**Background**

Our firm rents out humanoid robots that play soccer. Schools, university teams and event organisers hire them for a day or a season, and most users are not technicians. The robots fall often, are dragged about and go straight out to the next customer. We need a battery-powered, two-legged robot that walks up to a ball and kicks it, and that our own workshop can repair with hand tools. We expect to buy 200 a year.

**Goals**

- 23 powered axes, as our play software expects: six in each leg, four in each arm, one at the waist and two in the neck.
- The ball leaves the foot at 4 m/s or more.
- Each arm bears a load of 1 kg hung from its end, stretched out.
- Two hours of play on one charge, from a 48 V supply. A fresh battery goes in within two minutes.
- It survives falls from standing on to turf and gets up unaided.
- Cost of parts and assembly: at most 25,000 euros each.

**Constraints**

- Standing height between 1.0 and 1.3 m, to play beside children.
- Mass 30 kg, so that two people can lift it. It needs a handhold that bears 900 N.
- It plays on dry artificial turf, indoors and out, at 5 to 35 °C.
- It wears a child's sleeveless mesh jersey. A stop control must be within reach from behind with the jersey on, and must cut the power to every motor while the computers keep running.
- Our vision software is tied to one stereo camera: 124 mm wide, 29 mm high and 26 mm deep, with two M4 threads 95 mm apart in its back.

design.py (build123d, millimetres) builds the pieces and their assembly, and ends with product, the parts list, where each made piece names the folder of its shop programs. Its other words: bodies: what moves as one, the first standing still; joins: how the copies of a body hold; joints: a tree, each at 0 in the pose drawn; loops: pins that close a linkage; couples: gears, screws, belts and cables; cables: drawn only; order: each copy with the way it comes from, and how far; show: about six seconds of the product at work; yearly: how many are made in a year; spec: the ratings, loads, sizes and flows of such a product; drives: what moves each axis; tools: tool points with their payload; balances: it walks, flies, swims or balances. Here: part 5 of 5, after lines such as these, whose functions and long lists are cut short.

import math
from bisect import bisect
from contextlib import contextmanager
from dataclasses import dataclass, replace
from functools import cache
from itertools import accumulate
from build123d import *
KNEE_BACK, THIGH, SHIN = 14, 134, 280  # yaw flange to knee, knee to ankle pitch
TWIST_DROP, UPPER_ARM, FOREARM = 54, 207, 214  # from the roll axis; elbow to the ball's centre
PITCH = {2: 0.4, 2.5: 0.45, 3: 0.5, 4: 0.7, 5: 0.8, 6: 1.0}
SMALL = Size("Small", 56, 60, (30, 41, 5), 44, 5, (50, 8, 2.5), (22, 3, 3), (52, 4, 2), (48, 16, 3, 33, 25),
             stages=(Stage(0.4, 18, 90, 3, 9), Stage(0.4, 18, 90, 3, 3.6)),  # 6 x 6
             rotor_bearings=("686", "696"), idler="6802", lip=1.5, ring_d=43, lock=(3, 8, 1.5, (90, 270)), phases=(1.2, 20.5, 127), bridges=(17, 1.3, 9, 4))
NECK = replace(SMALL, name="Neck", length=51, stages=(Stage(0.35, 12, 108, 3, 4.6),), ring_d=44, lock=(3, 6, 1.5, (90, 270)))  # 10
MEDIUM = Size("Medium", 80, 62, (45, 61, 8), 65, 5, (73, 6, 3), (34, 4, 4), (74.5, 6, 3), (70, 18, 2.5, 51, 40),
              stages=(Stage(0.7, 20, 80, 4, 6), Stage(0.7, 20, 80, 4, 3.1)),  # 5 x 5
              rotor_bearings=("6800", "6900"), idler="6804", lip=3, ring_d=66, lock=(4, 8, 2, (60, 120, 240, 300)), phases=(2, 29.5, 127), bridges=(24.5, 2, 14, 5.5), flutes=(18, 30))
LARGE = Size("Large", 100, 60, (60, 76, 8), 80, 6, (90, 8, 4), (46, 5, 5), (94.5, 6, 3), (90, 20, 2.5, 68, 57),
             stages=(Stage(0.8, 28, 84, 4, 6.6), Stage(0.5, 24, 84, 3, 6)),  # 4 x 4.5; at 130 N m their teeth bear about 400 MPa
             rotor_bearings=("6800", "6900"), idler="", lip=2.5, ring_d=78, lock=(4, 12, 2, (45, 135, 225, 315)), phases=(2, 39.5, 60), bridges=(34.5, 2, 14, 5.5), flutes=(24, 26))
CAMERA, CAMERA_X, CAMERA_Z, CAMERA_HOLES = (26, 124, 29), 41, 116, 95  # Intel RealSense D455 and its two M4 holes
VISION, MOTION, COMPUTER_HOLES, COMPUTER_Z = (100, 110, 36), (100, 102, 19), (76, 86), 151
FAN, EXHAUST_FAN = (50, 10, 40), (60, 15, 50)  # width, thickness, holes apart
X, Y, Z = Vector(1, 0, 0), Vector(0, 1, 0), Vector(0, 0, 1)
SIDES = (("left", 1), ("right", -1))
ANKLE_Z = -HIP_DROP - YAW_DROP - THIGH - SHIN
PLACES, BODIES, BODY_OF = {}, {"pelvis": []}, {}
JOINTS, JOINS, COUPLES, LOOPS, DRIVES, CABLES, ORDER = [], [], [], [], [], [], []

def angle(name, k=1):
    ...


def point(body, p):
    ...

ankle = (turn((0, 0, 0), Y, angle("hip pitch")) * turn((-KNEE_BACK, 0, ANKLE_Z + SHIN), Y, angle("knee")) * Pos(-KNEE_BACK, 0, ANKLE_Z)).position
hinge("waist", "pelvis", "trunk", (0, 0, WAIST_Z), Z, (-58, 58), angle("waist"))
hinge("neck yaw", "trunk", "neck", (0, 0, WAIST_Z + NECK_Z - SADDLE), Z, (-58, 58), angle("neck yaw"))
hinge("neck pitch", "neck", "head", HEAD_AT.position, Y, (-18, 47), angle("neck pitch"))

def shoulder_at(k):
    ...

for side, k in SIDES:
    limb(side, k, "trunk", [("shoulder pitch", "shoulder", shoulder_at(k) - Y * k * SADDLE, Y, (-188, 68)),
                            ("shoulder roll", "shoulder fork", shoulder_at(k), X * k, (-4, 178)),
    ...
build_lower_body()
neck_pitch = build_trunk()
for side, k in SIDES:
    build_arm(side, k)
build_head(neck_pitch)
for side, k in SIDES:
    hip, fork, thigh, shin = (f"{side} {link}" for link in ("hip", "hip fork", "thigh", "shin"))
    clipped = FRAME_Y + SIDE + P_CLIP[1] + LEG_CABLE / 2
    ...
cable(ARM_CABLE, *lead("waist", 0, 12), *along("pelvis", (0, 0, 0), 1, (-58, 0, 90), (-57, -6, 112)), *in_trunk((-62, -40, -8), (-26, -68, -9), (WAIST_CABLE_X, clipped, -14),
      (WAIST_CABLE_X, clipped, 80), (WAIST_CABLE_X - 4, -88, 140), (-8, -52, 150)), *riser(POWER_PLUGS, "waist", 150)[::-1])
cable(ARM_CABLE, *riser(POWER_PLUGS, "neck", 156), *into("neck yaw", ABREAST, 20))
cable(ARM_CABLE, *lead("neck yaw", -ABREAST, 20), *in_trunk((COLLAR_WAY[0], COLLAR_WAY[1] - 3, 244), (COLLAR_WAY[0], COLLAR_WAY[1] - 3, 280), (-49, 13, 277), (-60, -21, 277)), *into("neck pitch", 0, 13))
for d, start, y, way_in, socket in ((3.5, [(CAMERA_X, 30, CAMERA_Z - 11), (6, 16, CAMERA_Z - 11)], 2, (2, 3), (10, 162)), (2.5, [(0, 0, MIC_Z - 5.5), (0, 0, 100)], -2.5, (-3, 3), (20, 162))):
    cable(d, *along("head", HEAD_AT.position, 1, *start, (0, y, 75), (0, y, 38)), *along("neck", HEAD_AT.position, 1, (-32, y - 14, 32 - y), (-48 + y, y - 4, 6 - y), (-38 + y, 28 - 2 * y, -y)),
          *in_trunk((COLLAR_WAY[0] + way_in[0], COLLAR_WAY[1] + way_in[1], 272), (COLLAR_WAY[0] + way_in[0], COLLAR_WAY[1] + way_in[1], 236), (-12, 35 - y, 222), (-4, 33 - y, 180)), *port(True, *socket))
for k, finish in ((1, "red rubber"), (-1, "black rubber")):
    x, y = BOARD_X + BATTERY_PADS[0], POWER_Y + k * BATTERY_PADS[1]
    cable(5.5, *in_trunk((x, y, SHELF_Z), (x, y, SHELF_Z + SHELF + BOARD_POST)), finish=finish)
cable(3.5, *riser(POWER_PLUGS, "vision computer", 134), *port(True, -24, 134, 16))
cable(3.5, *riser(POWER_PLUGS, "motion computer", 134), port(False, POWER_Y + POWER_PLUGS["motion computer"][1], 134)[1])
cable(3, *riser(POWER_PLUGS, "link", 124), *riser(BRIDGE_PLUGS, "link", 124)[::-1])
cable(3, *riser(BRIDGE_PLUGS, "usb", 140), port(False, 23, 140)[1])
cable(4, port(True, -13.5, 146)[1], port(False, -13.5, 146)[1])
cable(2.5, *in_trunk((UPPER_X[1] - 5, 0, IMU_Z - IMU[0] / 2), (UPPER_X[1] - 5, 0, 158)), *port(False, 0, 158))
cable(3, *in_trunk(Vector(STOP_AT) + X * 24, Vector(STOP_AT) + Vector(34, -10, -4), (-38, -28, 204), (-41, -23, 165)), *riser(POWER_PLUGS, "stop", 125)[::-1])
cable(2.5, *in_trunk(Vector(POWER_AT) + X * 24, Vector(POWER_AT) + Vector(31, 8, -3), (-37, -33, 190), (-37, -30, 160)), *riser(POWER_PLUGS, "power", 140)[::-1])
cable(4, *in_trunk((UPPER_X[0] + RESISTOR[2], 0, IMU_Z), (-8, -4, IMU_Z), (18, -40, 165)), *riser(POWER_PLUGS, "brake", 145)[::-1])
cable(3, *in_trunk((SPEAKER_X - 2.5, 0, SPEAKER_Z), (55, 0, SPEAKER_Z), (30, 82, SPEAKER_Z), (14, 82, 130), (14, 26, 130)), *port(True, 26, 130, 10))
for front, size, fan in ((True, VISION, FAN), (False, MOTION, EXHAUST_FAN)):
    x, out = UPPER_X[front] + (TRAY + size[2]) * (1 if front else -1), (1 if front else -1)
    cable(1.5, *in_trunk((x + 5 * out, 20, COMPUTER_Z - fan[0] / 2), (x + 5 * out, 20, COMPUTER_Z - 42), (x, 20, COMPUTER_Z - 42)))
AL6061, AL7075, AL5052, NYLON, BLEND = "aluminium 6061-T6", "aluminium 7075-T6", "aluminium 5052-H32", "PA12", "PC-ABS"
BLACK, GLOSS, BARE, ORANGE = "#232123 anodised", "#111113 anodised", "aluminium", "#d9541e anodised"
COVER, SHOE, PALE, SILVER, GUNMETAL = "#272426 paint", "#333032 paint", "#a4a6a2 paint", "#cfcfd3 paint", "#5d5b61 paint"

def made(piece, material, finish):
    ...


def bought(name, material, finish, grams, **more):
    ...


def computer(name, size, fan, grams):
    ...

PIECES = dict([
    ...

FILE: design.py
    made("Fist", "rubber NR", "black rubber"),
    made("Neck saddle", AL6061, BLACK),
    made("Neck drive arm", AL6061, BLACK),
    made("Neck idler arm", AL6061, BLACK),
    made("Neck cap", AL5052, BLACK),
    made("Head bridge", AL6061, BLACK),
    made("Camera bracket", AL5052, BARE),
    made("Face shell", NYLON, GUNMETAL),
    made("Skull shell", NYLON, GUNMETAL),
    made("Visor", "resin", "#0b0b0d plastic"),
    made("Ear", NYLON, GUNMETAL),
    made("Ear ring", AL5052, ORANGE),
    made("Saddle stay", AL5052, BLACK),
    made("Hip stay", AL5052, BLACK),
    made("Pelvis tie", AL6061, BLACK),
])
MOTORS = {"Small": ("frameless torque motor 48 x 16, bore 25, 0.55 N m, 1.6 N m peak, 48 V, 6400 rpm, 7.5 A", 72, 24, 34),
          "Medium": ("frameless torque motor 70 x 18, bore 40, 1.25 N m, 3.5 N m peak, 48 V, 2800 rpm, 9.5 A", 183, 42, 85),
          "Large": ("frameless torque motor 90 x 20, bore 57, 2.65 N m, 7.6 N m peak, 48 V, 2300 rpm, 14 A", 300, 70, 130)}  # grams of stack, windings, rotor
GEARS = {"Neck": (22, 20, 4), "Small": (42, 46, 6), "Medium": (88, 80, 18), "Large": (77, 125, 16, 23)}  # grams of ring, carrier, sun, inner ring
ROLLERS = {"Small": 18, "Medium": 68, "Large": 90}
for s in (NECK, SMALL, MEDIUM, LARGE):
    for part, grams in zip(("ring gear", "planet carrier", "sun gear", "inner ring gear"), GEARS[s.name]):
        PIECES[f"{s.name} {part}"] = bought(f"planetary reducer set {s.ring_d}, {len(s.stages)}-stage, {s.ratio}:1, hollow sun, keyed ring, greased", "hardened steel", "ground steel", grams)
    if s is NECK:
        continue
    name, *weights = MOTORS[s.name]
    for part, material, finish, grams in zip(("stator", "windings", "magnet ring"), ("laminated silicon steel", "copper, potted", "steel ring with neodymium magnets"), ("steel", "copper", "nickel"), weights):
        PIECES[f"{s.name} {part}"] = bought(name + ", with thermistor and terminal pins", material, finish, grams)
    PIECES[f"{s.name} gap pads"] = bought("three self-adhesive thermal gap pads {2} x {3} x 1, 5 W/mK".format(*s.bridges), "silicone", "grey rubber", 0.3 if s is SMALL else 0.6)
    for part, share in (("outer", 0.55), ("inner", 0.45)):
        PIECES[f"{s.name} output bearing {part} ring"] = bought("crossed roller bearing {} x {} x {}, slim, sealed".format(*s.bearing), "bearing steel", "ground steel", round(share * ROLLERS[s.name]))
STANDARDS = {"Screw": "ISO4762", "Button screw": "ISO7380", "Sunk screw": "ISO10642", "Pan screw": "ISO7045", "Set screw": "ISO4026", "Tapping screw": "TAPPING"}
for piece in PLACES:
    kind, _, size = piece.rpartition(" ")
    if kind in STANDARDS:
        PIECES[piece] = {"bought": f"{STANDARDS[kind]} {size}", "finish": "blackened steel"}
    elif piece.startswith("Bearing"):
        PIECES[piece] = {"bought": "BEARING " + piece.split()[1]}
    elif kind == "Dowel":
        d, length = map(int, size.split("x"))
        PIECES[piece] = bought(f"hardened dowel pin {d} m6 x {length}, steel, ISO 8734", "hardened steel, 60 HRC", "ground steel", round(0.00615 * d * d * length, 2))
PANEL_THREAD = {"d": 16, "pitch": 1, "from": [0, 0, 0]}
PIECES.update({
    "Encoder ring": bought("ring magnet 18 x 12 x 2.5, 8 poles on its face, for the motor encoder", "neodymium", "nickel", 2.6),
    "Encoder pin": bought("encoder pin 2 x 45 with diametric magnet 4 x 2", "stainless steel", "steel", 1.3),
    "Short encoder pin": bought("encoder pin 2 x 36 with diametric magnet 4 x 2", "stainless steel", "steel", 1.1),
    "Light pipe": bought("press-in light pipe 5 x 3.5, green", "PC", "#2fe6a0 plastic", 0.1),
    "Cable bush": bought("split push-in cable bush for a 19 hole, bore 16, 12 long", "PA6", "black plastic", 1.4),
    "P-clip 6": bought("nylon P-clip 6 mm, 10 wide, M4, black", "PA6", "black plastic", 0.65, flexible=True),
    "P-clip 4": bought("nylon P-clip 4 mm, 10 wide, M4, black", "PA6", "black plastic", 0.55, flexible=True),
    "Thin screw M2x5": bought("thin-head socket screw M2 x 5, head 4 x 0.6", "steel", "blackened steel", 0.16, threads=[{"male": True, "d": 2, "pitch": PITCH[2], "from": [0, 0, 0], "to": [0, 0, -5]}]),
    "Eye washer": bought("hardened shim ring 6 x 10 x 1", "spring steel", "steel", 0.39),
    "Washer M4": bought("large or penny washer ISO7093 M4, 12 x 1, zinc steel", "mild steel", "zinc steel", 0.77),
    "Washer M5": bought("large or penny washer ISO7093 M5, 15 x 1, zinc steel", "mild steel", "zinc steel", 1.21),
    "Ankle bush": bought("flanged composite bush 8 x 10 x 7.5, flange 15", "mild steel strip with sintered bronze and PTFE lining", "tin-plated steel", 2.33),
    "Bus socket": bought("keyed board socket, 2 power + 2 CAN contacts, 60 V 30 A", "PA6", "black plastic", 1.5),
    "Bus plug": bought("keyed cable plug with a moulded head for two cables, 2 power + 2 CAN contacts, 60 V 30 A", "PA6", "black plastic", 2.2),
    "Angled bus plug": bought("keyed cable plug with an angled head for two cables, 2 power + 2 CAN contacts, 60 V 30 A", "PA6", "black plastic", 2.2),
    "Terminating plug": bought("keyed cable plug with a moulded head for one cable and 120 ohm terminator, 2 power + 2 CAN contacts, 60 V 30 A", "PA6", "black plastic", 2.2),
    "End plug": bought("keyed cable plug with side entry and 120 ohm terminator, 2 power + 2 CAN contacts, 60 V 30 A", "PA6", "black plastic", 2.2),
    "Spherical eye race": bought("spherical plain bearing 6 x 16 x 12, lined, 30 degrees of tilt", "bearing steel", "steel", 3),
    "Spherical eye ball": bought("spherical plain bearing 6 x 16 x 12, lined, 30 degrees of tilt", "bearing steel", "steel", 6),
    "Battery": bought("lithium-ion battery pack 13S3P, 48 V 10.5 Ah, of 35 A cells, 150 A for 2 s, with protection board, thermistor, handle and charge socket", "cells in a PC-ABS case with steel-sleeved lugs", "#202022 plastic", 3250),
    "Battery dock": bought("keyed blind-mate battery connector, 60 V 90 A, 180 A for 2 s", "PA6", "black plastic", 22),
    "Vision computer": computer("vision computer, 200 TOPS, 32 GB, 18 to 60 V, 50 W, with heat sink", VISION, FAN, 820),
    "Motion computer": computer("motion computer, 14 cores, 18 to 60 V, 35 W, with heat sink and wireless network", MOTION, EXHAUST_FAN, 480),
    "Fan": bought("axial fan 50 x 50 x 10, 12 V 1 W, 18 m3/h", "PBT", "black plastic", 18),
    "Exhaust fan": bought("axial fan 60 x 60 x 15, 12 V 3 W, 45 m3/h, 110 Pa", "PBT", "black plastic", 45),
    "Brake resistor": bought("thick-film power resistor, SOT-227, 2.2 ohm, 100 J pulses", "epoxy on a copper base", "black plastic", 28),
    "Inertial unit": bought("9-axis inertial unit, USB, 5 V", "aluminium", "#b02a20 paint", 14),
    "Loudspeaker": bought("voice loudspeaker, 36 round and 5.5 deep, neodymium, 8 ohm, 2 W", "steel", "steel", 8),
    "Stop button": bought("short-body emergency stop switch for a 16 hole, 30 mushroom 20 high, 24 deep, turn to reset, 2 NC", "PA6", "red plastic", 24, threads=[{"male": True, **PANEL_THREAD, "to": [0, 0, -10]}]),
    "Power button": bought("latching push button 16 mm, raised head, 1 NO", "stainless steel", "steel", 14, threads=[{"male": True, **PANEL_THREAD, "to": [0, 0, -10]}]),
    "Panel nut": bought("panel nut M16 x 1", "brass", "nickel", 3, threads=[{"male": False, **PANEL_THREAD, "to": [0, 0, 3]}]),
    "Depth camera": bought("stereo depth camera 124 x 26 x 29, USB-C, 5 V", "aluminium", "#9a9a9e paint", 106,
                           threads=[{"male": False, "d": 4, "pitch": 0.7, "from": [CAMERA_X, y, CAMERA_Z], "to": [CAMERA_X + 6, y, CAMERA_Z]} for y in (-CAMERA_HOLES / 2, CAMERA_HOLES / 2)]),
    "Depth camera glass": bought("stereo depth camera 124 x 26 x 29, USB-C, 5 V", "glass", "#08080a plastic", 10),
    "Microphone array": bought("microphone array, 6 capsules, USB, 5 V", "FR4", "green", 12),
    "Jersey": bought("child's sleeveless sports jersey, open mesh", "fabric", "#23407f fabric", 70),
    "Carrying strap": bought("polyester webbing 20 x 3, 350 long, punched ends, 5 kN", "fabric", "#1a1a1a fabric", 18),
})


def leg_pose(side, ahead, lift, toe_down=0, roll=0, yaw=0):
    """Joint angles that put the ankle so far ahead of the hip and above its standing height."""
    thigh, slant = math.hypot(KNEE_BACK, ANKLE_Z + SHIN), math.atan2(KNEE_BACK, -ANKLE_Z - SHIN)
    down = -ankle.Z - lift
    reach = math.hypot(ahead, down)
    hip = -math.atan2(ahead, down) - math.acos((thigh ** 2 + reach ** 2 - SHIN ** 2) / (2 * thigh * reach)) - slant
    knee = math.pi - math.acos((thigh ** 2 + SHIN ** 2 - reach ** 2) / (2 * thigh * SHIN)) + slant
    hip, knee = math.degrees(hip), math.degrees(knee)
    return limb_pose(side, {"hip pitch": hip, "hip roll": roll, "hip yaw": yaw, "knee": knee, "ankle pitch": toe_down - hip - knee, "ankle roll": -roll})


def arm_pose(side, pitch, roll, elbow, twist=0):
    return limb_pose(side, {"shoulder pitch": pitch, "shoulder roll": roll, "arm twist": twist, "elbow": elbow})


def limb_pose(side, angles):
    return {f"{side} {name}": round(value - angle(name, dict(SIDES)[side]), 1) for name, value in angles.items()}


def frame(seconds, waist, yaw, pitch, *limbs):
    return {"move": {"waist": waist, "neck yaw": yaw, "neck pitch": pitch, **{name: value for pose in limbs for name, value in pose.items()}}, "seconds": seconds}


def stride(swing, stance, k):
    return [frame(0.3, 0, 0, 25, leg_pose(swing, 30, 60, 0, 4), leg_pose(stance, 20, 1), arm_pose(swing, 0, 14, 40), arm_pose(stance, 0, 14, 40)),
            frame(0.3, 8 * k, -8 * k, 25, leg_pose(swing, 100, 4, -5, 0, 8), leg_pose(stance, -50, 3), arm_pose(swing, 25, 14, 30), arm_pose(stance, -25, 14, 55))]


SHOW = [frame(0.5, 12, 45, 10), frame(0.6, -12, -45, 20),
        *stride("right", "left", -1), *stride("left", "right", 1), *stride("right", "left", -1), *stride("left", "right", 1),
        frame(0.5, -14, 10, 42, leg_pose("right", -190, 190, 75, 8, 10), leg_pose("left", 20, 1, 0, 0, 12), arm_pose("right", -30, 35, 50, 20), arm_pose("left", 30, 40, 25)),
        frame(0.15, 0, 0, 35, leg_pose("right", 40, 70, 25, 6, 10)),
        frame(0.2, 14, -10, 15, leg_pose("right", 290, 75, -25, 4, 15), arm_pose("right", 35, 35, 20), arm_pose("left", -50, 30, 70, -30)),
        frame(0.3, 5, 0, 5, leg_pose("right", 120, 50, -10, 3, 5)),
        frame(0.6, 0, 0, -15, leg_pose("right", 20, 1), leg_pose("left", 20, 1), arm_pose("right", -150, 25, 40, 45), arm_pose("left", -150, 25, 40, 45)),
        frame(0.3, 0, 0, -10, arm_pose("right", -120, 35, 95, 10), arm_pose("left", -120, 35, 95, 10)),
        {"move": {drive["joint"]: 0 for drive in DRIVES}, "seconds": 0.7}]

product = {
    "name": "Soccer humanoid, 23 axes",
    "yearly": 200,
    "balances": True,
    "pieces": PIECES,
    "bodies": BODIES,
    "joins": JOINS,
    "joints": JOINTS,
    "loops": LOOPS,
    "couples": COUPLES,
    "drives": DRIVES,  # rated is what a motor gives all day; in play the knee works to 60 N m and the neck to 7, in bursts
    "tools": [{"on": f"Fist-{n + 1}", "at": point(f"{side} forearm", shoulder_at(k) - Z * (UPPER_ARM + FOREARM)), "payload_kg": 1} for n, (side, k) in enumerate(SIDES)],
    # 48 V, 150 A for 2 s: battery > dock > two 10 mm2 leads > power board. From there, each behind its plug-in fuse:
    #   legs, a slow 40 A maxi fuse each, on XT60 and 2.5 mm2 (CAN 1 right, CAN 2 left): hip pitch > hip roll > hip yaw > knee,
    #     and on 1 mm2 > outer crank > inner crank; the 20 A fuse in that lead is not drawn
    #   arms, 15 A each, on XT30 and 1 mm2 (CAN 3): shoulder pitch > shoulder roll > arm twist > elbow;  waist, 15 A (CAN 1);  neck, 5 A (CAN 2): yaw > pitch
    #   the two computers, 5 A, switched by the power button
    #   brake resistor, 26 A in bursts: a chopper holds the rail under 58 V when a full pack refuses what the motors give back
    # Each motor has its driver board in its own cap. Phase currents: small 8 A, medium 10 A, large 14 A steady; 16, 20 and 40 A for a second.
    # From the rail they draw 10, 12 and 25 A at most, at peak torque and half speed. Each board has its capacitor bank and clamp, makes 12 V for its
    # gates and 3.3 V for its controller, and reads the rotor's and the output's encoder and the heat of winding and transistors. There are no brakes:
    # when the rail is cut, each board's capacitor bank keeps its three lower transistors on, which shorts the windings.
    # The motion computer shares out the drivers' limits: 60 A to a leg, for a kick or to get up, 10 to an arm, 6 to the waist and 2 to the neck; with the computers, 150 A.
    # 54.6 V, 5 A: a charger > the pack's own socket > its protection board, in the robot or out of it.
    # Each CAN bus is two chains with 120 ohm in the last plug of each, 60 ohm together; the bridge board taps its middle. The CAN pair's own plug on the power board is not drawn
    # 12 V, 0.3 A on the power board: each of the stop button's two NC contacts > a gate driver > one of two switches in series in the drives' return.
    #   Either cuts all six chains within 0.2 ms, and the bridge board reads the point between them, and so sees one that has failed.
    #   They close again through a PTC that charges the drivers' capacitors; with a shorted limb a timer gives up after 0.2 s, and the rail stays off.
    # Air comes in at the waist and the side grilles, passes the pack and the vision computer's fins, and the exhaust fan, ducted to the back shell,
    #   draws it out through the motion computer's: about 15 m3/h, 17 K of rise at 85 W.
    # 5 V, 0.9 A a port: motion computer > bridge board (three CAN buses and the stop signals, by the link cable) and inertial unit;
    #   vision computer > depth camera and microphones. The vision computer drives the loudspeaker, each computer its fan (12 V), and a network cable joins them.
    "cables": CABLES,
    "order": ORDER,
    "show": SHOW,
    "spec": {"grams": 30000, "volts": 48, "run_hours": 2},  # as drawn it weighs 33 kg
}
